An outdoor-toy brand that sells online wants a ready-to-fly camera quadcopter for beginners. They fly over grass in light wind, watch the picture on a phone and crash often. Returns come from knocks in the parcel, a propeller refitted in the wrong place, or one dead motor, so it must survive handling and be repairable at home. The pilot must be able to tell nose from tail in the air. Propeller guards will be sold later and need a place to fix.

It must take the brand's stock pack (7.4 V, 2,000 mAh, 85 x 34 x 19 mm, XT30 plug) and a bought WiFi camera module (26 x 24 mm board, 11 mm lens barrel, 5 V, 1.5 W).

The maker is a toy contractor with a toolroom, moulding and assembly lines. Nearby suppliers do machining, presswork, die casting, springs, rubber, plating, printing and circuit boards.

| Target | Limit |
|---|---|
| Volume | 50,000 a year |
| Cost, packed, ex works | 32 USD at most |
| Flight on one pack | 6 min |
| Mean power in flight | 110 W at most |
| Full lift | 10 N |
| Mass ready to fly | 650 g at most |
| Diagonal over the blade tips | 660 mm at most |
| Height | 220 mm at most |
| Hard landing on one foot | 30 N |
| Knock on a rotor's mounting, or on the camera | 30 N |
| Camera tilt, by hand | level to at least 25° down |
| Camera above the ground, at any tilt | at least 25 mm |
| Propeller and pack change | no tools |
| Motor change | one screwdriver |
| Blocked propeller | no overheating, to EN 62115 |

---

## What six minutes asks of the rotors

The pack holds 7.4 V x 2 Ah = 14.8 Wh. Six minutes at 110 W takes 11 Wh, or 74% of it. Hover power therefore decides the rotor's size.

I take four 230 mm rotors. Each needs about 0.025 N m at 4,000 rpm in hover, and 0.042 N m at 5,200 rpm for 2.5 N of lift. At 4,000 rpm the lift is 2.5 x (4,000/5,200)² = 1.48 N each, which holds up 603 g. The design mass is 580 g.

With 30 mm between neighbouring discs, the shafts stand on a 260 mm square. The diagonal over the tips is 260 x 1.414 + 230 = 598 mm.

| Choice | Taken | Set aside, and why |
|---|---|---|
| Rotor | 230 mm | 150 mm: hover power rises by 230/150, from 104 to 159 W, and the pack is flat in 5.6 min. 270 mm with the same gap: 694 mm over the tips |
| Drive | Brushed motor, one spur stage | The same motor driving direct: it gives about 0.008 N m and the rotor needs 0.042. Brushless direct: enough torque, but six switches a motor instead of one, against the 32 USD |
| Airframe | One lower shell carries everything | Four plug-in arms: a joint 75 mm out would take 30 N x 0.118 m = 3.6 N m in a knock |
| Pack's way in | Door at the rear | Hatch in the floor: the camera hangs there |

## A drive that sets its own mesh

The motor is a 132-size can, 20.4 mm across and 15.4 mm over its flats. An 11-tooth pinion drives a 61-tooth gear of module 0.5, a ratio of 5.55 at 18 mm centres. The motor turns at 5,200 x 61/11 = 28,800 rpm. A 66-tooth gear would move the pinion 1.25 mm inboard, into the post that takes the pod cover's screw. With 61 teeth the gap there is 0.3 mm.

| Rotor | Needs | Drive gives |
|---|---|---|
| Hover | 0.025 N m | 0.030 N m rated |
| Full throttle | 0.042 N m | 0.044 N m peak |

The tooth force is 0.042/0.01525 = 2.8 N. Acetal teeth 4 mm wide see about 2.8/(4 x 0.5 x 0.3) = 5 MPa.

One carrier holds the motor and both 684 bearings, so the shell's tolerances stay out of the mesh. The bearings sit 20 mm apart between centres. Lift passes from an E-clip into the lower bearing and then onto a moulded shoulder, so no bearing's press fit carries it.

The propeller seats on the shaft's 9 mm collar. A cross pin drives it, and a hand-tightened spinner on an M3 thread clamps it over a rubber lock ring. One pip on each blade and under the pod marks an anticlockwise rotor, two a clockwise one. That should cut the wrong-place returns, though a wrong propeller still fits. Hubs keyed to their own shafts must be drawn to stop that.

## Arms that also carry lights

Red lights in front and green behind are to show the nose. Each sits in a pocket under its arm, just where the arm is slimmest. Two webs over the pocket, 11 mm deep, restore the depth. I estimate 17 MPa in the lower shell alone for a 30 N knock on a pod.

Each leg splays out to about 150 mm from the middle and hangs on two 2.6 mm screws. A 30 N landing turns it about the root's outer edge, so the inner screw sees about 30 x 59.5/24 = 74 N. Its washer head spreads that over 27 mm², or 2.8 MPa on average.

A slot at each pod's tip waits for the guards. A blank fills it until then.

## Pack, board and camera in one stack

The pack slides in on runners between two 6 mm foam pads, each squeezed by 1 mm. A tray over it carries the main board on silicone grommets, and grips the power socket just inside the door. The door's hood gives the plug and its looped leads room.

The camera hangs under the belly from a bracket that slides into four hooks and snaps home, so a broken camera is a simple spare. Its pivot is 85.5 mm above the ground. The housing reaches about 55.5 mm below the pivot when tilted 30°, which leaves 30 mm. This stack puts the spinner tips at 195 mm.

Two rubber rings hold the tilt. The camera's weight needs at most about 0.032 kg x 9.81 x 0.03 m = 0.01 N m, and I expect about 0.05 N m of friction, still to be tested. A harder push swings the camera to its stop.

## Pieces at 50,000 a year

At this volume moulds pay for themselves, and snaps, wells and wire notches come free with the shot. Pieces are therefore shaped to draw in one direction where they can be.

| Pieces | Material | Process, and what it asks |
|---|---|---|
| Lower shell | ABS | Moulded; side slides for the motor cups' vents and the door opening |
| Upper shell, pod covers, tray | ABS | Moulded; all vents and wells along the draw; the upper shell's 1 mm wall takes an easy-flowing grade |
| Door, camera halves, bracket | ABS | Moulded; side pins or slides for the door's, camera top's and bracket's bores |
| Legs, guard blanks, propellers | PP | Moulded; bends where ABS would crack |
| Light covers | PC | Moulded clear; gate hidden in the pocket |
| Motor carriers | PA6-GF30 | Moulded; stiff beside a hot motor |
| Main gears | Acetal | Moulded; all teeth in one mould half |
| Pinions | Brass C360 | Turned and hobbed from bar |
| Rotor shafts | 23MnB4 steel | Headed, rolled, tempered, journal ground |
| Spinners, lens ring | ABS | Moulded and chromed |
| Lens face | PC | Die-cut sheet |
| Main board, LED strips | FR4 | Etched and placed |

Motors, thermistors, bearings, clips, pins, rubber rings, inserts, connectors, switch, pack, camera module and screws are bought.

## Wires and current

Four motors at 3.5 A take 104 W in hover. Logic, lights and camera bring it to about 107 W. The peak is 4 x 6 = 24 A, within the XT30's 30 A.

Each arm carries one motor pair, one light pair and the thin twin lead of the motor's thermistor, held in notched ribs. The motors of the clockwise rotors have their pair crossed. A shunt under each motor switch lets the controller cut all four motors 0.3 s after a rotor blocks. It then also opens a second switch, in the supply that all four share.

## Building and repairing it

1. Build the drives, each with a thermistor glued to its motor, the tray with its board, the lights and the camera on the bench.
2. Screw lights, switch, camera socket and tray into the lower shell.
3. Lay in the guard blanks, screw down the drives and plug in the leads.
4. Close the upper shell with ten screws, then fit pod covers, legs and propellers.
5. Fit the camera, the pack and the door.

With its propeller off, a drive lifts out after four screws. Its two plugs are on the board, though, so a motor change also opens the upper shell, and two more screws free the motor from its carrier: 16 screws in all. The spare must come with its pinion, lead and thermistor on.

## Check against the brief

| Target | Verdict |
|---|---|
| 50,000 a year | Not shown: all plastic pieces but the die-cut lens face are moulded; cavities and assembly hours are to be worked out |
| 32 USD | Not costed; brushed motors, one switch each and few metal pieces serve it. Price it with handset, charger and box, none in the model yet |
| 6 min | The pack has it, 11 of 14.8 Wh at 110 W; that the motors stay cool enough isn't shown |
| 110 W | Not shown: 107 W at 4,000 rpm, enough for 603 g, and 109 W at 611 g, are for steady hover; climbs and wind must be added |
| 10 N lift | Not shown: 4 x 2.5 N by estimate, see Torque; the reserve for light wind is to be worked out |
| 650 g | Met by estimate: 580 g planned; adding up estimated pieces gives up to 611 g |
| 660 mm | Met: 598 mm |
| 220 mm | Met: 195 mm |
| 30 N on foot, rotor mounting and camera | To be tested |
| Tilt to 25° | Met: 30° |
| 25 mm under the camera | Met: 30 mm at full tilt |
| Propeller and pack without tools | Met |
| Motor with one screwdriver | Met with a spare that has its pinion, lead and thermistor on, but 16 screws |
| Blocked propeller | To be tested; depends on firmware, and on the second switch if a motor's own has failed |
| Nose from tail | Not shown: red and green lights, whose brightness in sunlight is to be worked out |
| Place for guards | Met; fitting one takes four screws a pod |
| Stock pack, camera module | Met: 0.7 mm free beside the pack, 2.5 mm above; 11.2 mm hole for the barrel |
| Knocks in the parcel | Not shown: the box has to be drawn, then dropped |

Points still open:

- **Mass.** The upper shell's wall is 1.0 mm and the legs' 1.2 mm. At 1.4 and 1.5 mm they would weigh about 13 + 4 = 17 g more. Hover power would then rise to about 114 W at 628 g, over the limit, and the mean current would pass the XT30's 15 A rating. At 611 g it is 107 x (611/603)^1.5 = 109 W, or 14.7 A. Above 614 g the limit is missed, so weigh the first samples before anything else. Below 109/15 = 7.3 V, late in a flight, even 611 g passes the plug's rating, so its heating needs a sum. The thinner walls cost some strength in a crash; what is left needs one too.
- **Torque.** The margin at full throttle is only 5%. The shared switch drops 24 A x 0.003 ohm = 0.07 V. A motor that draws 12 A when blocked loses 12 x 0.07/7.4 = 0.11 A by it, or 2% of its peak. The 0.01 ohm shunt costs 0.10 A more. Leads and the pack's sag may take the rest, so work out the voltage at the motor, and fit a stronger one if needed.
- **Heat.** The motors cool through the pods' vents and need a rest between packs. An owner with a second pack may not grant it, so each motor has a thermistor on its can. The controller refuses take-off until the motor has cooled, and also if a thermistor reads open or shorted. The limit has to be tested. In hover each motor turns 25.9 - 10.5 = 15.4 W into heat, which uncooled would warm its 24 g by some 500 K in six minutes. The airflow must be calculated, and a more efficient motor chosen if it falls short.
- **Dirt.** Those vents let in grit and water. A screen that still passes the air has to be designed.
- **Isolation.** The motor supply has no fuse beyond the pack's own protection, and there is no stop button. The buyer must confirm that the stock pack has that protection, or a fuse goes in. Pulling the plug is the only full isolation. With one switch a motor, a blocked motor would stay live if that switch failed shorted. The second switch, in the supply that all four motors share, opens whenever the controller cuts them, and so stops that motor too.

The release waits for a sample to be weighed, hovered for six minutes, run at full lift, loaded with 30 N on a foot, a pod and the camera, and blocked at one rotor, first with its switch sound and then with it shorted.

design.py (build123d, millimetres) builds the pieces and their assembly, and ends with product, the parts list, where each made piece names the folder of its shop programs. Its other words: bodies: what moves as one, the first standing still; joins: how the copies of a body hold; joints: a tree, each at 0 in the pose drawn; after: joints that move first; holds_by: the pair that keeps a setting, or hand, or load; stops: copies that meet at the end of a range; couples: gears, screws, belts and cables; cables: drawn only; order: each copy with the way it comes from, and how far; show: about six seconds of the product at work; comes_out: pulls right out; limbs: a latch, tab or flap that bends as part of its piece; yearly: how many are made in a year; spec: the ratings, loads, sizes and flows of such a product; drives: what moves each axis; balances: it walks, flies, swims or balances. Part 1 of 3:

FILE: design.py
"""A toy quadcopter with four geared, brushed drives and a tilting WiFi camera."""

import functools
import math

from build123d import *


# ---- Layout. Heights count from the shells' seam; an arm's x runs outward from the middle.
SEAM = 138
SHAFT_PITCH = 260
ARM = SHAFT_PITCH / math.sqrt(2)
ARMS = (225, 315, 45, 135)  # front at -x, front at +x, rear at +x, rear at -x
SIDES = (1, -1)
WALL = 1.4
CROWN_WALL = 1.0  # the upper shell is thinner, to save mass
RIB = 1.0
DRAFT, FINE_DRAFT = 0.7, 0.55
PILOT, BOSS, PASS, WELL = 1.6, 4.4, 2.3, 4.6  # for 2 mm tapping screws
LIP_HIGH, LIP_INSET, LIP_PLAY = 1.0, 0.7, 0.1

# ---- Hull, from the waist to the rotor's axis.
# rim x, half width, ridge x | crown: height, shoulder out, shoulder up | keel: depth, shoulder out, shoulder down
HULL = [
    (39.5, 39.5, 0, 32, 0.70, 0.72, 26, 0.90, 0.74),
    (46, 34, 19, 30.2, 0.70, 0.72, 26, 0.89, 0.75),
    (54, 29.3, 37, 27.2, 0.71, 0.73, 25.5, 0.88, 0.77),
    (64, 25.5, 54, 24.6, 0.73, 0.75, 24.5, 0.88, 0.80),
    (76, 22.3, 70, 22.4, 0.76, 0.77, 23, 0.89, 0.83),
    (90, 19.3, 86, 20.4, 0.78, 0.79, 20.8, 0.89, 0.84),
    (104, 16.7, 102, 18.5, 0.79, 0.80, 18.5, 0.86, 0.82),
    (118, 14.6, 117, 16.8, 0.80, 0.80, 16.4, 0.82, 0.80),
    (131, 13.2, 131, 15.3, 0.80, 0.80, 14.8, 0.80, 0.79),
    (142, 12.7, 142, 14.8, 0.80, 0.80, 13.8, 0.79, 0.78),
    (152, 13.4, 152, 17.3, 0.82, 0.82, 12.9, 0.78, 0.78),
    (161, 15.5, 161, 22, 0.83, 0.88, 12.1, 0.78, 0.78),
    (169, 19, 169, 25.3, 0.82, 0.95, 11.5, 0.78, 0.78),
    (176.5, 22.7, 176.5, 26.4, 0.81, 0.99, 11.1, 0.78, 0.78),
    (ARM, 24, ARM, 26.5, 0.81, 1.0, 11, 0.78, 0.78),
]
RIM_LEAN = 3
POD_R, POD_TOP = HULL[-1][1], HULL[-1][3]
COVER_FROM, COVER_GAP = 141, 0.1
NECK_HOLE = 11.8
STAR, STAR_HIGH = [(84, 1), (60, 2.8), (40, 6), (25, 11.4), (17, 17)], 0.6  # the raised star on the crown: one edge, from its point on an arm to the waist
RAMP_FIELD, RAMP_FIELD_DEEP = [(165, 0, 5.5), (151, 0, 3.5)], 0.4
ARM_VENTS = [((76 + 3.4 * k, 24.5 - 0.75 * k), (77.6 + 3.4 * k, 18.6 - 0.75 * k)) for k in range(4)]
ARM_VENT_SILL, VENT_WIDE = 4.5, 1.4
GILLS = [((160, 16.5), (164, 11.6)), ((155, 15), (159, 10)), ((150, 14), (154, 9))]
GILL_SILL = 7.5
WINDOW_ANGLES = (38, 114, -114, -38)
WINDOW_WIDE, WINDOW_BACK, WINDOW_SILL, WINDOW_HOOD = 13, 16.8, 12.3, 16
KEEL_VENTS = [((98.7, 13.7), (99.7, 12.7)), ((89.5, 15.8), (92.7, 12.6)), ((81.5, 17.6), (86.7, 12.6))]
KEEL_VENT_SILL = -11
VENT_FIELD, VENT_FIELD_DEEP = [(100.5, 15), (90.6, 17.5), (80.7, 19), (76.3, 15.8), (79.7, 11.7), (89.8, 10.5), (99.8, 10.4), (102.3, 12.5)], 0.6
# Motor cup and leg seat: height, then the circles (x, y, radius) that the outline runs round.
CUP = [(-24.5, [(ARM - 1.5, 0, 10), (162, 3.3, 6), (162, -3.3, 6)]), (-4, [(ARM - 1, 0, 17.5), (154, 4, 7), (154, -4, 7)])]
CUP_ROUND = 2.6
CUP_VENTS, CUP_VENT_WIDE, CUP_VENT_SLANT = (165.3, 171.3, 177.3), 2.9, 4.4
CUP_VENT_TOP, CUP_VENT_LOW, CUP_SIDE = -10.8, -17.8, 12.5
CUP_DRAINS, CUP_DRAIN_WIDE = (162.5, 168.7, 174.9), 4.6  # the motor's air leaves through the cup's floor
SEAT = [(-29, [(84, 0, 7), (52, 0, 10.5)]), (-12, [(84, 0, 8.5), (52, 0, 12)])]
SEAT_Z = SEAT[0][0]
# Belly: height, half width, front, rear
BELLY = [(-43, 32, -50.5, 52.8, 9), (-3, 42, -54.3, 54.3, 14)]
BELLY_Z, BELLY_ROUND, BELLY_BLEND = BELLY[0][0], 6, 9
FLOOR = BELLY_Z + WALL

# ---- Screws of the airframe
SHELL_MEET = 6  # where the two shells' bosses meet
ROOT_SCREW, WAIST_SCREW = 75.5, 46
ARM_SCREW, ARM_SCREW_Z, ARM_PAD_D, ARM_PAD_TOP = 122, 11.2, 6.4, 17.2
RAMP_SCREW, RAMP_SCREW_Z = 160, 15.5
TIP_SCREW = (10.3, 9)  # from the rotor's axis
TIP_SPIGOT, TIP_SEAT, TIP_POST = 4.3, 2.6, 6.4  # two spigots locate the guard blank and the drive
FOOT_SCREW, FOOT_SCREW_Z = 147, -4
LEG_SCREWS, LEG_THREAD, LEG_PILOT, LEG_PASS, LEG_BOSS = (66.5, 84.5), 2.6, 2.1, 2.9, 5.6
LIGHT_SCREW = 115
WEB_FROM, WEB_Y, WEB_TOP = 104, 4.4, 2
WIRE_Y, WIRE_NOTCH, COMB_TOP, COMB_DEEP = 7, 1.3, -1, 5

# ---- Drive, from the rotor's axis
MODULE, PINION_TEETH, GEAR_TEETH, SHIFT = 0.5, 11, 61, 0.35
PINION_BACKLASH, GEAR_BACKLASH = 0.04, 0.11
PINION_D = MODULE * (PINION_TEETH + 2 + 2 * SHIFT)
CENTRES = MODULE * (PINION_TEETH + GEAR_TEETH) / 2
MOTOR_D, MOTOR_FLATS, MOTOR_LONG, MOTOR_BOSS, MOTOR_SHAFT, MOTOR_HOLES = 20.4, 15.4, 25, 6, 2, 11  # 132-size can
MOTOR_FACE, MOTOR_OUT = 6.5, 8.5
TERMINAL = (-10.5, 4.5, -21.5)
THERMISTOR, THERMISTOR_SIZE, THERMISTOR_LEAD = (-4.5, -8.5), (3, 1.4, 2), 1  # on a flat of the can, below the carrier's ribs
DECK = 1.5
DECK_TOP = MOTOR_FACE + DECK
BEARING_BORE, BEARING_D, BEARING_WIDE, BEARING_RACE = 4, 9, 4, 5.6  # 684 ball bearing
BALL_D, BALL_PITCH = 1.4, 6.5
BEARINGS_Z = (DECK_TOP - BEARING_WIDE, -16)
TUBE_D, TUBE_BORE = 11.8, 7.8
SEAT_D, CRUSH_RIBS, CRUSH_D, CRUSH_FIT = BEARING_D + 0.1, 6, 0.8, 0.1
SHAFT_D, JOURNAL_D, JOURNAL_TOP, END_PLAY = 4.1, BEARING_BORE - 0.01, 9, 0.2
GEAR_Z, GEAR_FACE, GEAR_RIM, GEAR_HUB, GEAR_HUB_TOP = 10.2, 4, 26, 7.4, 24
GEAR_HOLES, GEAR_HOLE_D, GEAR_HOLE_R = 5, 5.6, 8.4
GEAR_FIT, COLLAR_D = 0.04, 9
GEAR_RIB, GEAR_RIB_R = 1.2, 5.8  # the hub's ribs reach past the collar, so the gate's scar on one of them is off the seat
PINION_LONG, MOTOR_KNURL = 5.5, 2.02
PINION_Z = MOTOR_FACE + MOTOR_OUT - PINION_LONG  # pressed flush with the end of the motor's shaft
SHAFT_LOW, SHAFT_SHOULDER, SHAFT_TOP, SHAFT_THREAD = -18.5, 38.5, 46, 3
CLIP_GROOVE, CLIP_THICK, CLIP_D = 3.2, 0.6, 7  # DIN 6799 3.2
CLIP_Z = BEARINGS_Z[1] - CLIP_THICK
KNURL = (11, 17)
PIN_D, PIN_LONG, PIN_Z = 1.5, 8, 28

# ---- Propeller and spinner
ROTOR_D = 230
HUB_D, HUB_LOW, HUB_TOP, NECK_D, NECK_LOW = 15.6, 29.5, 40, 10.4, 25.5
HUB_LAND, HUB_PLAY = 36, 0.12  # above the land the bore is straight and centres the hub
LOCK_BORE, LOCK_CORD, LOCK_SEAT = 4, 1.5, 1.15  # the rubber ring that locks the spinner
BLADE_Z = 35
# radius, chord, pitch angle, thickness
BLADE = [(5.5, 8, 24, 3.0, 0), (13, 12.5, 26, 2.7, -0.8), (23, 20.5, 25, 2.3, -2.2), (35, 25, 22, 2.0, -2.8), (50, 24.5, 18.5, 1.8, -2.3),
         (68, 21.5, 15, 1.6, -1.5), (86, 17.5, 12.5, 1.4, -0.8), (101, 13.5, 11, 1.2, -0.4), (110.5, 10, 10, 1.1, -0.2), (ROTOR_D / 2, 5, 9.5, 1.0, 0)]
BLADE_LAND, BLADE_CAMBER = 0.7, 0.04
BLADE_ANGLES = (-25, -10, 42, 52)
PIPS, PIP_D, PIP_TOP = (16, 21), 1.8, 37  # one pip marks an anticlockwise propeller and its pod, two a clockwise one
SPINNER_HIGH, SPINNER_BOSS, INSERT_D, INSERT_HOLE, INSERT_LONG = 17, 7.2, 4, 3.92, 4
GRIPS, GRIP_AT, GRIP_LEAN, GRIP_R = 3, (6.5, 4.8), 13, 25  # the spinner's finger hollows

# ---- Guard blank
BLANK_ANGLE, BLANK_HIGH, BLANK_R, BLANK_WEB, BLANK_ROUND = 61, 5.2, 25, 1.5, 2

# ---- Light cover: height, tilt, half length, half width
LIGHT_X = 118
LIGHT = [(-10.5, 0, 25.15, 8.65), (-13.4, 4, 24.95, 8.55), (-16.8, 7.5, 24.2, 8.2), (-20.2, 8, 20.8, 7.1), (-22.4, 8, 15, 5.1), (-23.5, 8, 8, 2.7)]
LIGHT_WALL, LIGHT_FLUTES, LIGHT_FLUTE_PITCH = 1.2, 15, 2.6
LIGHT_TOP = LIGHT[0][0]
LIGHT_ROOF = LIGHT_TOP + WALL  # the cover sits in a closed pocket of the keel
LIGHT_GATE_FLAT = 0.4  # room for the gate's scar at the rim's outer end, inside the pocket
LIGHT_GATE_X = LIGHT_X + LIGHT[0][2] - LIGHT_GATE_FLAT
STRIP_LONG, STRIP_WIDE, STRIP_THICK, STRIP_PADS = 42, 10, 0.8, (100, 1.8)

# ---- Leg: height over the ground, inner edge, outer edge, half width, length of its rounded nose
LEG = [(8, 138.5, 149.8, 6.4, 5), (22, 132.5, 144.8, 6.2, 5), (36, 126, 138.8, 6.1, 5), (52, 117, 130.9, 6.2, 5.2), (66, 107, 122.8, 6.5, 5.5), (77, 96, 115.5, 6.9, 6),
       (84, 84.5, 110.3, 7.5, 6.5), (90, 74, 105.7, 8.1, 7.2), (99, 66, 98.4, 8.9, 8.5), (SEAM + SEAT_Z, 61.5, 90.5, 9.6, 10)]
FOOT = [(0, 140, 161.3, 14.2, 11), (1.6, 139.8, 161.3, 14.2, 11), LEG[0]]
LEG_WALL, LEG_PLATE, LEG_PLUG_D, LEG_PLUG_HIGH, LEG_PLUG_BORE = 1.2, 2.6, 5.1, 6, 3.2
# The edges of the two long panels that are sunk into its nose, one in the other, as x and z
PANELS = [[(151, 10.5), (144.6, 14), (139.3, 22), (132.8, 36), (124.6, 52), (116.2, 66), (108.7, 77), (103.5, 84), (99.4, 90), (96.8, 96), (98.5, 101.5)],
          [(149.5, 14.5), (144, 17.8), (141.3, 22.5), (135.1, 36), (127, 52), (118.7, 66), (111.3, 77), (106.2, 84), (102.3, 90), (99.7, 94.8), (99.8, 98.5)]]
PANEL_DEEP = 0.55

# ---- Battery bay, door, tray and board
DOOR_LOW, DOOR_TOP, DOOR_FROM, DOOR_TO, DOOR_PLAY = -38, -16.5, -24.8, 27.5, 0.2
DOOR_SEAT, DOOR_LAP, DOOR_SILL, DOOR_DRAFT = 53.6, 1, 0.7, 1.5
DOOR_Z = (DOOR_LOW + DOOR_TOP) / 2
HOOD_FROM, HOOD_BACK = 5.4, 66.8  # the door's hood over the plug and its leads, inside
HINGE, HINGE_PIN, HINGE_PIN_LONG, KNUCKLE, HINGE_LUGS = (-22, DOOR_SEAT), 2, 30, 4.8, (FLOOR, -11)
LATCH_WIDE, LATCH_THICK, LATCH_SLIT, LATCH_BARB, LATCH_CATCH, LATCH_TIP = 13, 1.4, 1.2, 1.1, 50.1, 47.3
PAD_WIDE, PAD_HIGH, PAD_THICK, PAD_SQUEEZE = 18, 14, 6, 1
PACK_WIDE, PACK_LONG, PACK_HIGH, PACK_Z, PACK_PLAY = 34, 85, 19, DOOR_LOW, 0.7
PACK_REAR = DOOR_SEAT - PAD_THICK + PAD_SQUEEZE
PACK_STOP = PACK_REAR - PACK_LONG - PAD_THICK + PAD_SQUEEZE
RUNNERS_X, GUIDE_HIGH = (6.5, 13), 5.2
PLUG_X, PLUG_Y, PLUG_WIDE, PLUG_HIGH, PLUG_LONG, PLUG_POLES = 21.4, 48, 5.2, 10.2, 10, 5  # XT30
FLANGE_Y, FLANGE_THICK, FLANGE_HIGH, PACK_LOOP = 42.5, 1.5, 1.3, 7
TRAY_Z, TRAY_HALF, TRAY_REAR, TRAY_SCREW = DOOR_TOP, (30, 38), 50, (40, 23)
FORK_SCREW, FORK_SCREW_Z, FORK_LOBE = (PLUG_X + 6.8, 41.5), -31, 10  # it ties the tray's fork to the floor, beside the battery's socket
BOARD_SIZE, BOARD_HOLES, BOARD_THICK, BOARD_POST = (58, 68), (48, 58), 1.6, -10.5
DAMPER_BORE, DAMPER_GROOVE, DAMPER_D, DAMPER_LIP, DAMPER_SQUEEZE = 4, 6, 8.5, 1.5, 0.2
BOARD_Z = BOARD_POST + DAMPER_LIP - DAMPER_SQUEEZE
BOARD_TOP = BOARD_Z + BOARD_THICK
DAMPER_TOP = BOARD_TOP + DAMPER_LIP - DAMPER_SQUEEZE
MOTOR_SOCKET, MOTOR_POLES, MOTOR_POLE_HOLE, MOTOR_PLUG_TOP = (23, 15), 3.96, 1.7, 16.5  # JST VH
LIGHT_SOCKET, SWITCH_SOCKET, CAMERA_SOCKET, LEAD_POLES, LEAD_PLUG_TOP = (15, 30.3), (-25, 4.6), (-25, -4), 2, 8  # JST PH
THERMISTOR_SOCKET = (8, 30.3)
SUPPLY_PADS, AERIAL_PAD = ((24.5, 3), (24.5, -3)), (0, -27.5)
SUPPLY_HOLE, SUPPLY_LEAD = 2.15, 2.3  # 16 AWG
SWITCH_AT, SWITCH_HOLES, SWITCH_Z, SWITCH_THROW = (-23.5, 15), 15, -37, 3
JACK_AT, JACK_D, JACK_LONG, JACK_NOSE, JACK_BARREL = (-24, -20), 6, 12, 4.2, 11
JACK_SCREW, JACK_TOP = (JACK_AT[0], JACK_AT[1] - 5.5), FLOOR + JACK_LONG  # its washer head keeps the camera's socket down

# ---- Camera, from its lens axis: y, half width, half height
CAMERA_Z = 55.5
CAMERA = [(-30, 16.3, 16.2), (-26, 19.8, 19), (-19, 23.3, 21.7), (-10, 25.4, 23.2), (0, 25.7, 23.5), (10, 23.6, 21.6), (18, 19.8, 18.2), (24, 14.4, 13.3), (27.5, 8, 7.4)]
CAMERA_WALL = 1.3
CAMERA_SCREWS = [(17.3, -22), (-17.3, -22), (0, 18)]
LENS_RING_D, LENS_RING_HIGH, LENS_FACE_D, LENS_COLLAR, LENS_D, GLASS_D = 31, 2.6, 28, 13.6, 11, 7.2
MODULE_Y, MODULE_WIDE, MODULE_HIGH, MODULE_THICK, MODULE_HOLES = -20, 26, 24, 1.2, 19
MODULE_GRIP, MODULE_CRUSH, MOUTH_D = 10, 0.04, 25.2
TILT_Z, TILT, TILT_STOP, EAR_IN, EAR_OUT = 30, 30, 9, 9.6, 13.4
BARREL_RIDGES, BARREL_RIDGE_D = (15, 35, 55), 0.9
BRACKET_HALF, BRACKET_THICK, BRACKET_PLAY, BARREL_R = (17, 16), 1.6, 0.1, 5.4
TONGUE_ROOT, TONGUE_WIDE, TONGUE_BARB = 10, 9, 0.8
FRICTION_BORE, FRICTION_CORD, PIVOT_D, PIVOT_LONG = 4, 1.5, 3, 27
HOOKS_Y, HOOK_LONG, HOOK_REACH, HOOK_THICK = (-10, 10), 8, 2, 1.3
HOOK_Z = BELLY_Z - BRACKET_PLAY - BRACKET_THICK
LEAD_D, LEAD_HOLE, LEAD_GRIP = 1.8, (-17, 9), -10


# ---------------------------------------------------------------- features that the mouldings share

def tan(degrees):
    return math.tan(math.radians(degrees))


def pin(x, y, d, z0, z1):
    return Solid.make_cylinder(d / 2, abs(z1 - z0), Plane((x, y, min(z0, z1))))


def post(x, y, d, root, tip, draft=DRAFT):
    """A round boss or core pin along z, d across at its tip."""
    return Solid.make_cone(d / 2 + abs(tip - root) * tan(draft), d / 2, abs(tip - root), Plane((x, y, root), (1, 0, 0), (0, 0, tip - root)))


def box(x0, x1, y0, y1, z0, z1):
    return Solid.make_box(abs(x1 - x0), abs(y1 - y0), abs(z1 - z0), Plane((min(x0, x1), min(y0, y1), min(z0, z1))))


def rib(x0, x1, y0, y1, root, tip, draft=DRAFT):
    """A drafted block along z, with these sizes at its tip."""
    grown = 2 * abs(tip - root) * tan(draft)
    with BuildPart() as block:
        with BuildSketch(Plane(((x0 + x1) / 2, (y0 + y1) / 2, root), (1, 0, 0), (0, 0, tip - root))):
            Rectangle(abs(x1 - x0) + grown, abs(y1 - y0) + grown)
        extrude(amount=abs(tip - root), taper=draft)
    return block.solid()


def slot(a, b, wide, root, tip):
    """A drafted, round-ended blade along z, from plan point a to b."""
    a, b = Vector(a), Vector(b)
    with BuildPart() as blade:
        with BuildSketch(Plane((a + b) / 2 + Vector(0, 0, root), b - a, (0, 0, tip - root))):
            SlotCenterToCenter((b - a).length, wide + 2 * abs(tip - root) * tan(DRAFT))
        extrude(amount=abs(tip - root), taper=DRAFT)
    return blade.solid()


def pilot(x, y, mouth, tip):
    """The drafted hole that a tapping screw cuts into."""
    return post(x, y, PILOT + 0.06 - 2 * abs(tip - mouth) * tan(FINE_DRAFT), mouth, tip, FINE_DRAFT)


def screw_boss(x, y, root, tip):
    return post(x, y, BOSS, root, tip).cut(pilot(x, y, tip, root))


def spigot(x, y, d, root, tip):
    """A locating post with a lead-in."""
    return post(x, y, d, root, tip - 0.4).fuse(post(x, y, d - 0.4, tip - 0.4, tip, math.degrees(math.atan(0.5))))


def prism(points, plane, start, end):
    """An outline on a plane, drawn out along its normal from start to end."""
    with BuildPart() as part:
        with BuildSketch(plane.offset(start)):
            Polygon(*points, align=None)
        extrude(amount=end - start, dir=plane.z_dir)
    return part.solid()


def well_wall(x, y, mouth, seat):
    """The cup round a sunk screw; its outer floor lies at seat."""
    return post(x, y, WELL + 2.4, mouth, seat)


def well_hole(x, y, mouth, seat):
    way = math.copysign(1, seat - mouth)
    return post(x, y, WELL, mouth, seat - way * WALL).fuse(pin(x, y, PASS, seat - way * (WALL + 1), seat + way * 0.5))


def both_sides(shapes):
    return [*shapes, *(s.mirror(Plane.XZ) for s in shapes)]


def on_arms(shapes):
    return [s.rotate(Axis.Z, angle) for angle in ARMS for s in shapes]


def belt(circles, z=0.0, inset=0.0):
    """The outline that runs anticlockwise round circles (x, y, radius)."""
    discs, runs = [(Vector(x, y, z), r - inset) for x, y, r in circles], []
    for (a, ra), (b, rb) in zip(discs, discs[1:] + discs[:1]):
        out = (b - a).normalized().rotate(Axis.Z, -math.degrees(math.acos((ra - rb) / (b - a).length)))
        runs.append((a + out * ra, b + out * rb))
    edges = []
    for (start, end), (following, _) in zip(runs, runs[1:] + runs[:1]):
        edges += [Edge.make_line(start, end), Edge.make_tangent_arc(end, end - start, following)]
    return Wire(edges)


def eased(rows, before=None, after=None, steps=2):
    """More rows, on a smooth curve through the given ones."""
    before = before or [2 * a - b for a, b in zip(rows[0], rows[1])]
    after = after or [2 * a - b for a, b in zip(rows[-1], rows[-2])]
    chain, out = [before, *rows, after], []
    for four in zip(chain, chain[1:], chain[2:], chain[3:]):
        for t in (k / steps for k in range(steps)):
            out.append([b + t * (c - a + t * (2 * a - 5 * b + 4 * c - d + t * (3 * (b - c) + d - a))) / 2 for a, b, c, d in zip(*four)])
    return [*out, list(rows[-1])]


# ---------------------------------------------------------------- the X-shaped hull

def hull_sections(side, inset):
    """Curves from the rim up to the ridge (side 1) or down to the keel (-1), fanned out from the waist to the pod."""
    first, last = HULL[1], HULL[-2]
    rows = eased(HULL, (first[1], first[0], -first[2], *first[3:]), (2 * ARM - last[0], last[1], 2 * ARM - last[2], *last[3:]))
    column, sections = 3 if side > 0 else 6, []
    for k, row in enumerate(rows):
        foot, reach = Vector(row[2], 0), Vector(row[0] - row[2], row[1])
        high, out, up = row[column:column + 3]
        rise, square = 0, 1
        if 0 < k < len(rows) - 1:
            a, b = rows[k - 1], rows[k + 1]
            rise = (b[column] - a[column]) / (b[2] - a[2])
            square = Vector(a[1] - b[1], b[0] - a[0]).normalized().dot(reach.normalized())
        reach -= reach.normalized() * inset / square
        high -= inset * math.hypot(1, rise)
        poles = [(1, 0), (1 - 0.38 * high * tan(RIM_LEAN) / reach.length, 0.38 * high), (out, up * high), (0.46, high + 0.46 * reach.X * rise), (0, high)]
        sections.append(Edge.make_bezier(*[foot + reach * r + Vector(0, 0, side * z) for r, z in poles]))
    return sections


@functools.cache
def hull(side, inset=0.0):
    """The solid upper or lower half: a lofted flank on each side of each arm, and a revolved nose."""
    sections = hull_sections(side, inset)
    flank = Shell.make_loft([Wire([s]) for s in sections]).face()
    nose = Face.revolve(sections[-1], -180, Axis((ARM, 0, 0), (0, 0, 1)))
    skin = Shell(on_arms([flank, flank.mirror(Plane.XZ), nose]))
    rim = Wire([e for e in skin.edges() if abs(e.position_at(0.5).Z) < 1e-4])
    return Solid(Shell([*skin.faces(), Face(rim)])).fix()


def seam_face(side, inset):
    return hull(side, inset).faces().filter_by(GeomType.PLANE)[0]


@functools.cache
def crown_room():
    """The room under the upper skin, with the rebate that takes the lower shell's lip."""
    rebate = Solid.extrude(seam_face(1, LIP_INSET - LIP_PLAY).translate((0, 0, -1)), (0, 0, 1 + LIP_HIGH + LIP_PLAY))
    return hull(1, CROWN_WALL).fuse(rebate)


def blank_sector(z0, z1, play):
    angle = BLANK_ANGLE + play
    corners = [(ARM, 0), (ARM + 40 / tan(angle), -40), (ARM + 50, -40), (ARM + 50, 40), (ARM + 40 / tan(angle), 40)]
    sector = Solid.extrude(Face(Wire.make_polygon([(x, y, z0) for x, y in corners])), (0, 0, z1 - z0))
    return sector.fillet(BLANK_ROUND, sector.faces().sort_by(Axis.Z)[-1].edges().sort_by(Axis.X)[:2])


# ---------------------------------------------------------------- upper shell

def upper_inside():
    """Bosses and ribs under the crown"""
    arm = [screw_boss(ROOT_SCREW, 0, 30, SHELL_MEET), well_wall(ARM_SCREW, 0, 20, ARM_SCREW_Z),
           *both_sides([rib(ROOT_SCREW - 0.3, ROOT_SCREW + 0.3, 1.5, 14, 25, 15)]), rib(102, 102.6, -18, 18, 22, 13)]
    return [*on_arms(arm), *(screw_boss(s * WAIST_SCREW, 0, 24, SHELL_MEET) for s in SIDES)]


def crown_star():
    """Four hollow arcs bound it, and its points run out along the arms."""
    edge = [*STAR, *((y, x) for x, y in STAR[-2::-1])]
    x, y = STAR[0]
    outline = Wire(on_arms([Edge.make_spline([Vector(*p) for p in edge]), Edge.make_three_point_arc((x, -y), (x + y, 0), (x, y))]))
    return Solid.extrude(Face(outline).translate((0, 0, 15)), (0, 0, 20)) & hull(1).translate((0, 0, STAR_HIGH))


@functools.cache
def upper_skin():
    """The crown, with its star and a low pad round the screw well on each arm."""
    return hull(1).fuse(crown_star(), *on_arms([post(ARM_SCREW, 0, ARM_PAD_D, ARM_PAD_TOP - 3, ARM_PAD_TOP, 40)]))


def upper_outside():
    """Vents, the screw well on each arm, and the ends where the pod covers begin."""
    vents = both_sides([slot(a, b, VENT_WIDE, 24, ARM_VENT_SILL) for a, b in ARM_VENTS])
    return on_arms([*vents, well_hole(ARM_SCREW, 0, 20, ARM_SCREW_Z), rib(COVER_FROM, ARM + 30, -30, 30, 30, -0.5)])


@functools.cache
def make_upper_shell():
    with BuildPart() as shell:
        add(upper_skin())
        add(crown_room().cut(*upper_inside()), mode=Mode.SUBTRACT)
        add(upper_outside(), mode=Mode.SUBTRACT)
    return shell.part


# ---------------------------------------------------------------- pod cover (x along the arm, from the middle of the aircraft)

def pod_end(solid, margin=0):
    return (solid.rotate(Axis.Z, -45) & rib(COVER_FROM + COVER_GAP + 0.4 - margin, ARM + 30, -30, 30, -2, 30)).solid()


def round_pod(shape):
    return [shape.rotate(Axis((ARM, 0, 0), (0, 0, 1)), angle) for angle in WINDOW_ANGLES]


def cover_inside():
    hood = rib(ARM + WINDOW_BACK - 1.2, ARM + 30, -WINDOW_WIDE / 2 - 1.2, WINDOW_WIDE / 2 + 1.2, 30, WINDOW_HOOD, 2)
    return [*round_pod(hood), well_wall(RAMP_SCREW, 0, 28, RAMP_SCREW_Z)]


def cover_outside():
    window = rib(ARM + WINDOW_BACK, ARM + 30, -WINDOW_WIDE / 2, WINDOW_WIDE / 2, 30, WINDOW_SILL, 2)
    gills = both_sides([slot(a, b, VENT_WIDE, 28, GILL_SILL) for a, b in GILLS])
    field = Solid.extrude(Face(belt(RAMP_FIELD, 12)), (0, 0, 18)).cut(hull(1).rotate(Axis.Z, -45).translate((0, 0, -RAMP_FIELD_DEEP)))
    return [*round_pod(window), *gills, field.fuse(well_hole(RAMP_SCREW, 0, 28, RAMP_SCREW_Z)), pin(ARM, 0, NECK_HOLE, POD_TOP - 3, 30)]


def cover_room():
    """The room under the cover, with the notch for the guard or its blank."""
    return pod_end(hull(1, WALL), 2).fuse(blank_sector(-1, BLANK_HIGH + 0.15, 0.6)).cut(*cover_inside())


@functools.cache
def make_pod_cover():
    with BuildPart() as cover:
        add(pod_end(hull(1)))
        add(cover_room(), mode=Mode.SUBTRACT)
        add(cover_outside(), mode=Mode.SUBTRACT)
    return cover.part


# ---------------------------------------------------------------- lower shell

def tub(outlines, inset, round_off=0):
    """A drafted tub from its floor outline up to its rim outline; with inset, the room in it."""
    (z0, low), (z1, high) = outlines
    t = inset / (z1 - z0)
    low = [[a + t * (b - a) for a, b in zip(p, q)] for p, q in zip(low, high)]
    solid = Solid.make_loft([belt(low, z0 + inset, inset), belt(high, z1, inset)], ruled=True)
    return solid.fillet(round_off - inset, solid.faces().sort_by(Axis.Z)[0].edges()) if round_off else solid


def belly(inset):
    outlines = [(z, [(x - r, rear - r, r), (r - x, rear - r, r), (r - x, front + r, r), (x - r, front + r, r)]) for z, x, front, rear, r in BELLY]
    return tub(outlines, inset, BELLY_ROUND)


def rear_wall(z):
    """The y of the flat in which the door sits, a little inside the belly's rear."""
    (z0, *_, y0, _), (z1, *_, y1, _) = BELLY
    return y0 + (y1 - y0) * (z - z0) / (z1 - z0) - 0.3


def door_recess(inset):
    low, high = BELLY_Z - 2, DOOR_TOP + 1.5 + inset
    outline = [(rear_wall(low) - inset, low), (80, low), (80, high), (rear_wall(high) - inset, high)]
    wedge = Solid.extrude(Face(Wire.make_polygon([(-40, y, z) for y, z in outline])), (80, 0, 0))
    return wedge & rib(DOOR_FROM - 3 - inset, DOOR_TO + 3 + inset, 40, 90, low - 1, high + 1, 2)


def blended(body, others, radius):
    joined = body.fuse(*others)
    return joined.fillet(radius, new_edges(body, *others, combined=joined))


@functools.cache
def keel(inset=0.0):
    """The lower skin: hull, belly, motor cups and leg seats; with inset, the room in them."""
    body = blended(hull(-1, inset), [belly(inset)], BELLY_BLEND + inset)
    return body.fuse(*on_arms([tub(CUP, inset, CUP_ROUND), tub(SEAT, inset)])).cut(door_recess(inset))


def vent_field():
    """The shallow recess round the vents under an arm."""
    points = [(x, y, -5) for x, y in [*VENT_FIELD, VENT_FIELD[0]]]
    field = Solid.extrude(Face(Wire([Edge.make_three_point_arc(*points[k:k + 3]) for k in range(0, len(VENT_FIELD), 2)])), (0, 0, -22))
    return field.cut(hull(-1).rotate(Axis.Z, -45).translate((0, 0, VENT_FIELD_DEEP)))


def cover_tabs(root, tip):
    """Small ribs that locate each pod cover"""
    places = ((COVER_FROM + 2.5, 12.7), (ARM - 1, POD_R))
    return both_sides([rib(x - RIB / 2, x + RIB / 2, half - WALL - 1.8, half - (WALL + 0.25 if tip > 0 else 0), root, tip) for x, half in places])


def light_window(grown, z0, z1):
    _, _, long, wide = LIGHT[0]
    return Solid.make_loft([Wire([Edge.make_ellipse(long + g, wide + g)]).translate((LIGHT_X, 0, z)) for z, g in ((z0, grown + (z1 - z0) * tan(DRAFT)), (z1, grown))], ruled=True)


def corners(x, y):
    return [(a * x, b * y) for a in SIDES for b in SIDES]


def comb(x, half, root):
    notches = [rib(x - RIB, x + RIB, s * (WIRE_Y - WIRE_NOTCH / 2), s * (WIRE_Y + WIRE_NOTCH / 2), COMB_TOP + 1, COMB_TOP - COMB_DEEP, FINE_DRAFT) for s in SIDES]
    return rib(x - 0.45, x + 0.45, -half, half, root, COMB_TOP, FINE_DRAFT).cut(*notches)


def arm_column(root):
    """Stands on the light's pocket."""
    return post(ARM_SCREW, 0, BOSS, root, ARM_SCREW_Z, FINE_DRAFT)


def arm_webs(root):
    """Two deep webs carry the arm over its light, where it is slimmest"""
    return both_sides([rib(WEB_FROM, FOOT_SCREW, WEB_Y - 0.45, WEB_Y + 0.45, root, WEB_TOP, FINE_DRAFT)])


def arm_pilot():
    return pilot(ARM_SCREW, 0, ARM_SCREW_Z, 2.5)


def arm_inside():
    """Bosses, wells and ribs in one arm, and the pocket that closes its keel over the light"""
    return [well_wall(ROOT_SCREW, 0, -30, SHELL_MEET), comb(ROOT_SCREW, WIRE_Y + 2.5, -30), rib(ROOT_SCREW - 0.55, ROOT_SCREW + 0.55, -24, 24, -30, -15, FINE_DRAFT),
            *(post(x, 0, LEG_BOSS, -30, SEAT_Z + 8.5) for x in LEG_SCREWS), light_window(0.15 + WALL, -26, LIGHT_ROOF), arm_column(LIGHT_TOP), comb(ARM_SCREW, 15, -16), *arm_webs(-19),
            screw_boss(FOOT_SCREW, 0, -20, FOOT_SCREW_Z), *both_sides([rib(FOOT_SCREW - RIB / 2, FOOT_SCREW + RIB / 2, 1.5, 12, -16, LIGHT_ROOF)]),
            *both_sides([well_wall(ARM + TIP_SCREW[0], TIP_SCREW[1], -26, 0)]), *cover_tabs(-14, 0)]


def socket_rib(root, side):
    """One of the two notched ribs that hold the battery's socket by its flange, from above (side 1) or below"""
    tip = DOOR_Z + side * (PLUG_HIGH / 2 + 0.03)
    notch = box(PLUG_X - 2, PLUG_X + 2, FLANGE_Y - 0.05, FLANGE_Y + FLANGE_THICK + 0.05, tip, tip + side * (FLANGE_HIGH + 0.15))
    return rib(PLUG_X - 0.6, PLUG_X + 0.6, PLUG_Y - PLUG_LONG, PLUG_Y - 2, root, tip).cut(notch)


def bay_inside():
    """Runners level with the door's sill, guides with flared mouths, the pack's front stop and the latch's catch"""
    guide, top = PACK_WIDE / 2 + PACK_PLAY + RIB / 2, PACK_Z + GUIDE_HIGH
    runners = [rib(s * x - RIB / 2, s * x + RIB / 2, PACK_STOP - RIB / 2, DOOR_SEAT, BELLY_Z, PACK_Z) for s in SIDES for x in RUNNERS_X]
    guides = [rib(s * guide - RIB / 2, s * guide + RIB / 2, PACK_STOP + 8, PLUG_Y - 1, BELLY_Z, top) for s in SIDES]
    flares = [slot((guide, PLUG_Y - 1), (PLUG_X + 0.2, PLUG_Y + 2.2), RIB + 0.1, BELLY_Z, top - 0.2), slot((-guide, PLUG_Y - 1), (-guide - 2, PLUG_Y + 0.8), RIB + 0.1, BELLY_Z, top - 0.2)]
    stop = [rib(-PAD_WIDE / 2 - 1, PAD_WIDE / 2 + 1, PACK_STOP - 1.2, PACK_STOP - 0.08, BELLY_Z, PACK_Z + PACK_HIGH - 2),
            *(rib(s * RUNNERS_X[0] - 0.45, s * RUNNERS_X[0] + 0.45, -55, PACK_STOP - 0.5, BELLY_Z, PACK_Z + PACK_HIGH - 4) for s in SIDES)]
    tie = rib(-guide, guide, -RIB / 2, RIB / 2, BELLY_Z, PACK_Z - 1)  # stiffens the floor over the camera
    catch = rib(DOOR_TO - 0.5, DOOR_TO + 2.2, LATCH_CATCH + 0.2, DOOR_SEAT + 2, BELLY_Z, DOOR_Z + LATCH_WIDE / 2 + 1, FINE_DRAFT)
    return [*runners, *guides, *flares, *stop, tie, catch, socket_rib(BELLY_Z, -1)]


def lower_inside():
    bosses = [*(screw_boss(x, y, -32, TRAY_Z) for x, y in corners(*TRAY_SCREW)), *(well_wall(s * WAIST_SCREW, 0, -30, SHELL_MEET) for s in SIDES)]
    fittings = [*(screw_boss(SWITCH_AT[0], SWITCH_AT[1] + s * SWITCH_HOLES / 2, BELLY_Z, SWITCH_Z) for s in SIDES),
                post(*JACK_AT, JACK_D + 2.4, BELLY_Z, FLOOR + 5).cut(pin(*JACK_AT, JACK_D + 0.15, BELLY_Z, 0)),
                screw_boss(*JACK_SCREW, BELLY_Z, JACK_TOP), screw_boss(*FORK_SCREW, BELLY_Z, FORK_SCREW_Z)]
    return [*on_arms(arm_inside()), *bay_inside(), *bosses, *fittings]


def lower_proud():
    """What stands above the seam: the lip, the spigots, and the tops of the webs, columns and screw wells"""
    ring = Face(seam_face(-1, LIP_INSET).outer_wire(), [seam_face(-1, WALL).outer_wire()])
    lip = Solid.extrude(ring, (0, 0, LIP_HIGH)).cut(*on_arms([box(COVER_FROM - 0.5, ARM + 30, -30, 30, -1, 2)]))
    arm = [well_wall(ROOT_SCREW, 0, 0, SHELL_MEET), arm_column(0).cut(arm_pilot()), *arm_webs(0), *cover_tabs(0, 1.5), *both_sides([spigot(ARM + TIP_SCREW[0], TIP_SCREW[1], TIP_SPIGOT, 0, TIP_SEAT)])]
    return [*lip.solids(), *on_arms(arm), *(well_wall(s * WAIST_SCREW, 0, 0, SHELL_MEET) for s in SIDES)]


def hinge_lugs():
    """The door's two hinge lugs"""
    (x, y), (low, high), r = HINGE, HINGE_LUGS, KNUCKLE / 2 + 0.2
    return [Solid.extrude(Face(belt([(x, y, r), (x, y - 2.5, r)], low)), (0, 0, DOOR_LOW - low)), pin(x, y, 2 * r, DOOR_TOP, high)]


def rail_hooks():
    """Four hooks and a stop under the belly, into which the camera's bracket slides"""
    edge, under = BRACKET_HALF[0] + BRACKET_PLAY, HOOK_Z - HOOK_THICK
    hooks = [box(s * (edge - HOOK_REACH), s * (edge + WALL), y - HOOK_LONG / 2, y + HOOK_LONG / 2, under, BELLY_Z + 0.5) for s in SIDES for y in HOOKS_Y]
    return [*hooks, box(-6, 6, -BRACKET_HALF[1] - BRACKET_PLAY - WALL, -BRACKET_HALF[1] - BRACKET_PLAY, under, BELLY_Z + 0.5)]


def rail_windows():
    """The core reaches through the floor to form each hook's face"""
    edge = BRACKET_HALF[0] + BRACKET_PLAY
    return [box(s * (edge - HOOK_REACH - 0.5), s * edge, y - HOOK_LONG / 2 - 0.5, y + HOOK_LONG / 2 + 0.5, HOOK_Z, FLOOR + 0.2) for s in SIDES for y in HOOKS_Y]


def light_pocket():
    """With the holes for the light's screw and its lead's plug, and the core of the arm's column"""
    x, through = STRIP_PADS[0], LIGHT_ROOF + 0.2
    return light_window(0.15, -26, LIGHT_TOP).fuse(pin(LIGHT_SCREW, 0, PASS, LIGHT_TOP - 1, through), box(x - 2.6, x + 2.6, -3.3, 3.3, LIGHT_TOP - 1, through), post(ARM_SCREW, 0, 2, LIGHT_TOP - 1, -0.5))


def lower_outside():
    """Wells, vents and windows that open downward."""
    tip = (ARM + TIP_SCREW[0], TIP_SCREW[1])
    arm = [well_hole(ROOT_SCREW, 0, -30, SHELL_MEET), *(post(x, 0, LEG_PILOT - 0.1, SEAT_Z - 0.5, SEAT_Z + 9, FINE_DRAFT) for x in LEG_SCREWS), light_pocket(),
           *(slot((x, -4), (x, 4), CUP_DRAIN_WIDE, CUP[0][0] - 1, CUP[0][0] + WALL + 0.2) for x in CUP_DRAINS),
           *both_sides([well_hole(*tip, -26, 0).fuse(post(*tip, PASS - 0.1, -0.5, TIP_SEAT + 0.5)), vent_field().fuse(*(slot(a, b, VENT_WIDE + 0.2, -24, KEEL_VENT_SILL) for a, b in KEEL_VENTS))])]
    (x, y), barb = SWITCH_AT, TONGUE_WIDE / 2 + 0.4
    floor = [box(x - 1.9, x + 1.9, y - 2 - SWITCH_THROW / 2, y + 2 + SWITCH_THROW / 2, BELLY_Z - 1, FLOOR + 0.2), pin(*JACK_AT, JACK_NOSE + 0.2, BELLY_Z - 1, FLOOR + 0.2),
             box(-barb, barb, BRACKET_HALF[1] + 3.9, BRACKET_HALF[1] + 7.4, BELLY_Z - 1, FLOOR + 0.2), pin(*HINGE, HINGE_PIN + 0.1, BELLY_Z - 1, DOOR_LOW)]
    return [*on_arms(arm), *floor, *(well_hole(s * WAIST_SCREW, 0, -30, SHELL_MEET) for s in SIDES)]


def pod_pips():
    """Under each motor cup, as many as on its propeller"""
    return [post(ARM + 1, y, PIP_D, CUP[0][0] + 0.2, CUP[0][0] - 0.4, 10).rotate(Axis.Z, angle) for k, angle in enumerate(ARMS) for y in ((-2, 2) if k % 2 else (0,))]


def cup_vents(reach=24):
    """The three slanted vents in one side of a motor cup; they run square to the aircraft's side."""
    with BuildPart() as vents:
        with BuildSketch(Plane((reach - CUP_SIDE, reach, 0), (1, 0, 0), (0, -1, 0))):
            for x in CUP_VENTS:
                Polygon(*[(x + dx + s * CUP_VENT_WIDE / 2, z) for dx, z, s in ((0, CUP_VENT_TOP, 1), (0, CUP_VENT_TOP, -1), (CUP_VENT_SLANT, CUP_VENT_LOW, -1), (CUP_VENT_SLANT, CUP_VENT_LOW, 1))], align=None)
            fillet(vertices(), 0.6)
        extrude(amount=(reach - 7.5) * math.sqrt(2), dir=Vector(-1, -1, 0).normalized())
    return vents.solids()


@functools.cache
def lower_skin():
    return keel().fuse(*rail_hooks(), *hinge_lugs(), *pod_pips())


@functools.cache
def lower_room():
    return keel(WALL).cut(*lower_inside(), *hinge_lugs()).fuse(*rail_windows(), pilot(*HINGE, HINGE_LUGS[1] + 0.5, DOOR_TOP))


def door_way(reach=62):
    """The door's opening"""
    return box(DOOR_FROM, DOOR_TO, LATCH_CATCH - 0.4, reach, DOOR_LOW, DOOR_TOP).cut(box(PLUG_X - 5, PLUG_X + 2.2, 40, PLUG_Y + 3, BELLY_Z, 0))


@functools.cache
def make_lower_shell():
    with BuildPart() as shell:
        add(lower_skin())
        add(lower_room(), mode=Mode.SUBTRACT)
        add(lower_proud())
        add([*lower_outside(), *on_arms(both_sides(cup_vents())), door_way()], mode=Mode.SUBTRACT)
    return shell.part


# ---------------------------------------------------------------- pod fittings (origin on the rotor's axis, at the seam)

@functools.cache
def make_guard_blank():
    """Fills the guard's slot at the tip of a pod; its two eyes lie over the lower shell's spigots."""
    inner = POD_R - 0.8
    with BuildPart() as blank:
        with BuildSketch(Plane.XZ.rotated((0, 0, -BLANK_ANGLE - 2))):
            Polygon((17.5, 0), (BLANK_R, 0), (BLANK_R - 0.5, BLANK_HIGH - 0.6), (BLANK_R - 1.1, BLANK_HIGH), (inner - 0.4, BLANK_HIGH), (inner - 0.5, BLANK_WEB), (17.5, BLANK_WEB), align=None)
        revolve(revolution_arc=2 * BLANK_ANGLE + 4)
        add(blank_sector(-1, BLANK_HIGH + 0.02, 0).translate((-ARM, 0, 0)), mode=Mode.INTERSECT)
        with BuildSketch(Plane.XZ.rotated((0, 0, -11))):
            Polygon((BLANK_R - 1, 0), (BLANK_R + 1.2, 0), (BLANK_R + 1.1, 1.2), (BLANK_R - 1, 1.4), align=None)
        revolve(revolution_arc=22)
        with BuildSketch():
            for s in SIDES:
                x, y = TIP_SCREW[0], s * TIP_SCREW[1]
                SlotCenterPoint((1.18 * x, 1.18 * y), (x, y), TIP_SPIGOT + 2.8)
                with Locations((x, y)):
                    Circle(TIP_SPIGOT / 2 + 0.12, mode=Mode.SUBTRACT)
        extrude(amount=BLANK_WEB)
    return blank.part


def can_outline(grown=0.0):
    with BuildSketch() as outline:
        Circle(MOTOR_D / 2 + grown)
        Rectangle(2 * MOTOR_D, MOTOR_FLATS + 2 * grown, mode=Mode.INTERSECT)
    return outline.face()


def bearing_seat(shoulder, mouth):
    """A drafted bore with a lead-in, whose straight crush ribs grip the outer ring."""
    way, r = math.copysign(1, mouth - shoulder), (BEARING_D - CRUSH_FIT + CRUSH_D) / 2
    ribs = [pin(r, 0, CRUSH_D, shoulder, mouth - 0.6 * way).rotate(Axis.Z, 360 * k / CRUSH_RIBS) for k in range(CRUSH_RIBS)]
    return post(0, 0, SEAT_D, mouth, shoulder).fuse(post(0, 0, SEAT_D, mouth, mouth - 0.3 * way, 45)).cut(*ribs)


def carrier_bores():
    """The two bearing seats and the bore between them."""
    upper, lower = BEARINGS_Z
    return [bearing_seat(upper, DECK_TOP), post(0, 0, TUBE_BORE - 0.3, upper, lower + BEARING_WIDE, FINE_DRAFT), bearing_seat(lower + BEARING_WIDE, lower)]


def carrier_well():
    return well_hole(FOOT_SCREW - ARM, 0, DECK_TOP + 0.5, FOOT_SCREW_Z)


@functools.cache
def make_motor_carrier():
    """Holds the motor's can between four ribs, and both bearings, so that it alone sets the mesh. It lifts out under the pod cover"""
    foot, ramp, nest = FOOT_SCREW - ARM, RAMP_SCREW - ARM, MOTOR_D / 2 + 0.12
    tips = [(TIP_SCREW[0], s * TIP_SCREW[1]) for s in SIDES]
    with BuildPart() as carrier:
        with BuildSketch(Plane.XY.offset(MOTOR_FACE)):
            add(Face(belt([(*tips[1], TIP_POST / 2 + 0.3), (*tips[0], TIP_POST / 2 + 0.3), (-CENTRES - 4.5, 2.5, 7.3), (-CENTRES - 4.5, -2.5, 7.3)])))
            add(Face(belt([(-CENTRES, 0, 6), (foot, 0, 4.4)])))
        extrude(amount=DECK)
        add(post(0, 0, TUBE_D, MOTOR_FACE, BEARINGS_Z[1], FINE_DRAFT))
        for s in SIDES:
            side = s * (MOTOR_FLATS / 2 + 0.2)
            add(rib(-CENTRES - 8, -6, side, side + s * 1.2, MOTOR_FACE, 0))
            add(slot((4.5, 3.9 * s), (tips[0][0] - 1.9, s * (tips[0][1] - 1.7)), 1.2, MOTOR_FACE, TIP_SEAT + 0.3))
        add([post(x, y, TIP_POST, MOTOR_FACE, BLANK_WEB) for x, y in tips])
        add(well_wall(foot, 0, MOTOR_FACE, FOOT_SCREW_Z))
        add([rib(foot + 3, -CENTRES - nest, -0.6, 0.6, MOTOR_FACE, 1), rib(nest - CENTRES, -5, -0.6, 0.6, MOTOR_FACE, 1)])
        add(post(ramp, 0, BOSS - 0.3, DECK_TOP, RAMP_SCREW_Z))
        add([*carrier_bores(), carrier_well(), *carrier_holes(), *tip_sockets(), ramp_pilot()], mode=Mode.SUBTRACT)
    return carrier.part


def carrier_holes():
    """A motor goes in and comes out with its pinion on."""
    top = DECK_TOP + 0.5
    return [pin(-CENTRES, 0, PINION_D + 0.25, MOTOR_FACE - 0.5, top), *(pin(-CENTRES, s * MOTOR_HOLES / 2, 2.2, MOTOR_FACE - 0.5, top) for s in SIDES)]


def tip_sockets():
    """They seat on the lower shell's spigots, so that no screw clamps through the soft blank."""
    return both_sides([post(*TIP_SCREW, TIP_SPIGOT + 0.1, BLANK_WEB - 0.5, TIP_SEAT).fuse(pilot(*TIP_SCREW, TIP_SEAT, DECK_TOP))])


def ramp_pilot():
    return pilot(RAMP_SCREW - ARM, 0, RAMP_SCREW_Z, DECK_TOP - 0.3)


def gear_outline(teeth, shift, backlash):
    """Involute teeth of 20 degrees, with a tooth on +x."""
    pitch_r = MODULE * teeth / 2
    base, tip, root = pitch_r * math.cos(math.radians(20)), pitch_r + MODULE * (1 + shift), pitch_r + MODULE * (shift - 1.25)
    involute = lambda r: math.sqrt((r / base) ** 2 - 1) - math.acos(base / r) if r > base else 0
    half = lambda r: math.degrees((MODULE * (math.pi / 2 + 2 * shift * tan(20)) - backlash) / (2 * pitch_r) + involute(pitch_r) - involute(r))
    at = lambda r, angle: Vector(r, 0).rotate(Axis.Z, angle)
    radii, step, edges = (root, (root + tip) / 2, tip), 360 / teeth, []
    for middle in (k * step for k in range(teeth)):
        edges += [Edge.make_three_point_arc(*[at(r, middle - half(r)) for r in radii]), Edge.make_line(at(tip, middle - half(tip)), at(tip, middle + half(tip))),
                  Edge.make_three_point_arc(*[at(r, middle + half(r)) for r in radii[::-1]]), Edge.make_line(at(root, middle + half(root)), at(root, middle + step - half(root)))]
    return Face(Wire(edges))

@functools.cache
def make_main_gear():
    """Acetal wheel with a web, lightening holes and a long ribbed hub, pressed up against the shaft's collar"""
    web_low, web_top, low = GEAR_Z + 1.3, GEAR_Z + GEAR_FACE - 1.3, DECK_TOP + END_PLAY
    bore, hub, rim = (SHAFT_D - GEAR_FIT) / 2, GEAR_HUB / 2, GEAR_RIM / 2
    with BuildPart() as gear:
        with BuildSketch(Plane.XY.offset(GEAR_Z)):
            add(gear_outline(GEAR_TEETH, -SHIFT, GEAR_BACKLASH))
            Circle(rim)
        extrude(amount=GEAR_FACE)
        Cylinder(rim, 40, mode=Mode.SUBTRACT)
        with BuildSketch(Plane.XZ):
            Polygon((bore + 0.3, low), (BEARING_RACE / 2 + 0.1, low), (BEARING_RACE / 2 + 0.3, low + 0.5), (hub, low + 0.5), (hub + 0.2, web_low), (rim + 0.5, web_low), (rim + 0.5, web_top),
                    (hub + 0.1, web_top), (hub - 0.3, GEAR_HUB_TOP), (bore + 0.3, GEAR_HUB_TOP), (bore + 0.15, KNURL[1]), (bore, KNURL[1] - 0.3), (bore, KNURL[0]), (bore + 0.15, KNURL[0] - 0.3), align=None)
        revolve()
        with BuildSketch(Plane.XY.offset(web_low)):
            with PolarLocations(GEAR_HOLE_R, GEAR_HOLES):
                Circle(GEAR_HOLE_D / 2)
        extrude(amount=web_top - web_low, mode=Mode.SUBTRACT)
        with PolarLocations(0, GEAR_HOLES, 180):
            add(rib(hub - 0.6, GEAR_RIB_R, -GEAR_RIB / 2, GEAR_RIB / 2, web_top, GEAR_HUB_TOP))
    return gear.part


@functools.cache
def make_pinion():
    """Brass, pressed on the motor's shaft"""
    with BuildPart() as pinion:
        with BuildSketch():
            add(gear_outline(PINION_TEETH, SHIFT, PINION_BACKLASH))
            Circle(MOTOR_SHAFT / 2, mode=Mode.SUBTRACT)
        extrude(amount=PINION_LONG)
        chamfer([e for e in pinion.edges().filter_by(GeomType.CIRCLE) if e.is_closed and e.arc_center.Z < 1], 0.3)
    return pinion.part


@functools.cache
def make_rotor_shaft():
    """Tempered steel: a ground journal with a clip groove, a knurl for the gear, a collar between gear and propeller, a cross hole, and M3 for the spinner"""
    r, journal, collar, thread, groove = SHAFT_D / 2, JOURNAL_D / 2, COLLAR_D / 2, SHAFT_THREAD / 2, CLIP_GROOVE / 2
    with BuildPart() as shaft:
        with BuildSketch(Plane.XZ):
            Polygon((0, SHAFT_LOW), (journal - 0.3, SHAFT_LOW), (journal, SHAFT_LOW + 0.3), (journal, CLIP_Z - 0.05), (groove, CLIP_Z - 0.05), (groove, CLIP_Z + CLIP_THICK),
                    (journal, CLIP_Z + CLIP_THICK), (journal, JOURNAL_TOP), (r, JOURNAL_TOP), (r, GEAR_HUB_TOP), (collar, GEAR_HUB_TOP), (collar, NECK_LOW), (r, NECK_LOW),
                    (r, SHAFT_SHOULDER - 1), (thread, SHAFT_SHOULDER), (thread, SHAFT_TOP - 0.4), (thread - 0.4, SHAFT_TOP), (0, SHAFT_TOP), align=None)
        revolve()
        with Locations((0, 0, PIN_Z)):
            Cylinder(PIN_D / 2, 2 * BEARING_BORE, rotation=(0, 90, 0), mode=Mode.SUBTRACT)
    return shaft.part


# ---------------------------------------------------------------- propellers and spinner

def blade_station(radius, chord, angle, thick, sweep):
    """Trailing edge, middle of the camber line and leading edge of a blade that points along +x and runs toward +y."""
    along, up = Vector(0, 1, 0).rotate(Axis.X, angle), Vector(0, 0, 1)
    middle = Vector(radius, sweep, BLADE_Z + sweep * tan(angle) / 2)
    return middle - along * chord / 2, middle + up * BLADE_CAMBER * chord, middle + along * chord / 2


def blade_section(radius, chord, angle, thick, sweep):
    trail, crest, lead = blade_station(radius, chord, angle, thick, sweep)
    land, bulge = Vector(0, 0, BLADE_LAND / 2), Vector(0, 0, thick / 2)
    arch = lambda s: Edge.make_bezier(trail + land * s, (crest + bulge * s) * 2 - (trail + lead) / 2 - land * s, lead + land * s)
    return Wire([arch(1), Edge.make_line(lead + land, lead - land), arch(-1), Edge.make_line(trail - land, trail + land)])


def hub_pockets():
    """What the upper half of the mould cores out of the hub, and what the lower half does."""
    r = HUB_D / 2
    with BuildPart() as top:
        with BuildSketch(Plane.XY.offset(HUB_TOP)):
            Circle(r - 1.5)
            Circle(4.7, mode=Mode.SUBTRACT)
            Rectangle(HUB_D, RIB, mode=Mode.SUBTRACT)
        extrude(amount=HUB_LOW + 1.5 - HUB_TOP, taper=DRAFT)
    bore = pin(0, 0, SHAFT_D + HUB_PLAY, HUB_LAND, HUB_TOP).fuse(post(0, 0, SHAFT_D + HUB_PLAY, NECK_LOW - 0.5, HUB_LAND, FINE_DRAFT))
    cradle = rib(-PIN_LONG / 2 - 0.15, PIN_LONG / 2 + 0.15, -PIN_D / 2 - 0.06, PIN_D / 2 + 0.06, NECK_LOW - 0.5, PIN_Z + PIN_D / 2 + 0.4)
    return [*top.solids(), pin(0, 0, LOCK_BORE + 2 * LOCK_CORD + 0.3, HUB_TOP - LOCK_SEAT, HUB_TOP)], [bore.fuse(cradle)]


def blade_pips(radius):
    return [post(s * radius, -s * 1.5, PIP_D, BLADE_Z, PIP_TOP, 3) for s in SIDES]


@functools.cache
def make_propeller_ccw():
    """Two twisted blades on a cored hub. It seats on the shaft's collar, and the cross pin in its slot only drives it."""
    r = HUB_D / 2
    blade = Solid.make_loft([blade_section(*row) for row in eased(BLADE)])
    with BuildPart() as propeller:
        with BuildSketch(Plane.XZ):
            Polygon((0, NECK_LOW), (NECK_D / 2 - 0.1, NECK_LOW), (NECK_D / 2, HUB_LOW), (r - 0.1, HUB_LOW), (r, BLADE_Z), (r - 0.1, HUB_TOP), (0, HUB_TOP), align=None)
        revolve()
        add([blade, blade.rotate(Axis.Z, 180), *blade_pips(PIPS[0])])
        add([pocket for half in hub_pockets() for pocket in half], mode=Mode.SUBTRACT)
    return propeller.part


@functools.cache
def make_propeller_cw():
    with BuildPart() as propeller:
        add([make_propeller_ccw(), *blade_pips(PIPS[1])])
        mirror(about=Plane.XZ, mode=Mode.REPLACE)
    return propeller.part


def spinner_room():
    """The ring-shaped room round the spinner's boss, and the hole for its insert"""
    with BuildPart() as room:
        with BuildSketch(Plane.XZ):
            Polygon((SPINNER_BOSS / 2 - 0.2, 0), (6.5, 0), (4.5, 8), (SPINNER_BOSS / 2 - 0.1, 8), align=None)
            Polygon((0, 0), (INSERT_HOLE / 2, 0), (INSERT_HOLE / 2, INSERT_LONG + 1), (1.65, INSERT_LONG + 1), (1.5, 12), (0.8, 14.5), (0, 14.5), align=None)
        revolve()
    return room.solids()


@functools.cache
def make_spinner():
    with BuildPart() as spinner:
        with BuildSketch(Plane.XZ):
            with BuildLine():
                Polyline((0, SPINNER_HIGH), (0, 0), (HUB_D / 2, 0))
                Bezier((HUB_D / 2, 0), (7.3, 7), (4, 15), (2.4, SPINNER_HIGH), (0, SPINNER_HIGH))
            make_face()
        revolve()
        with Locations((0, 0, GRIP_AT[1] + GRIP_R * math.sin(math.radians(GRIP_LEAN)))), PolarLocations(GRIP_AT[0] + GRIP_R * math.cos(math.radians(GRIP_LEAN)), GRIPS, 60):
            Sphere(GRIP_R, mode=Mode.SUBTRACT)
        add(spinner_room(), mode=Mode.SUBTRACT)
    return spinner.part


# ---------------------------------------------------------------- lights (x along the arm, from the middle of the aircraft)

def light_dome(inset):
    rows = [(z + inset * (k / (len(LIGHT) - 1)) ** 2, tilt, long - inset, wide - inset) for k, (z, tilt, long, wide) in enumerate(LIGHT)]
    return Solid.make_loft([Wire([Edge.make_ellipse(long, wide)]).rotate(Axis.Y, -tilt).translate((LIGHT_X, 0, z)) for z, tilt, long, wide in eased(rows)])
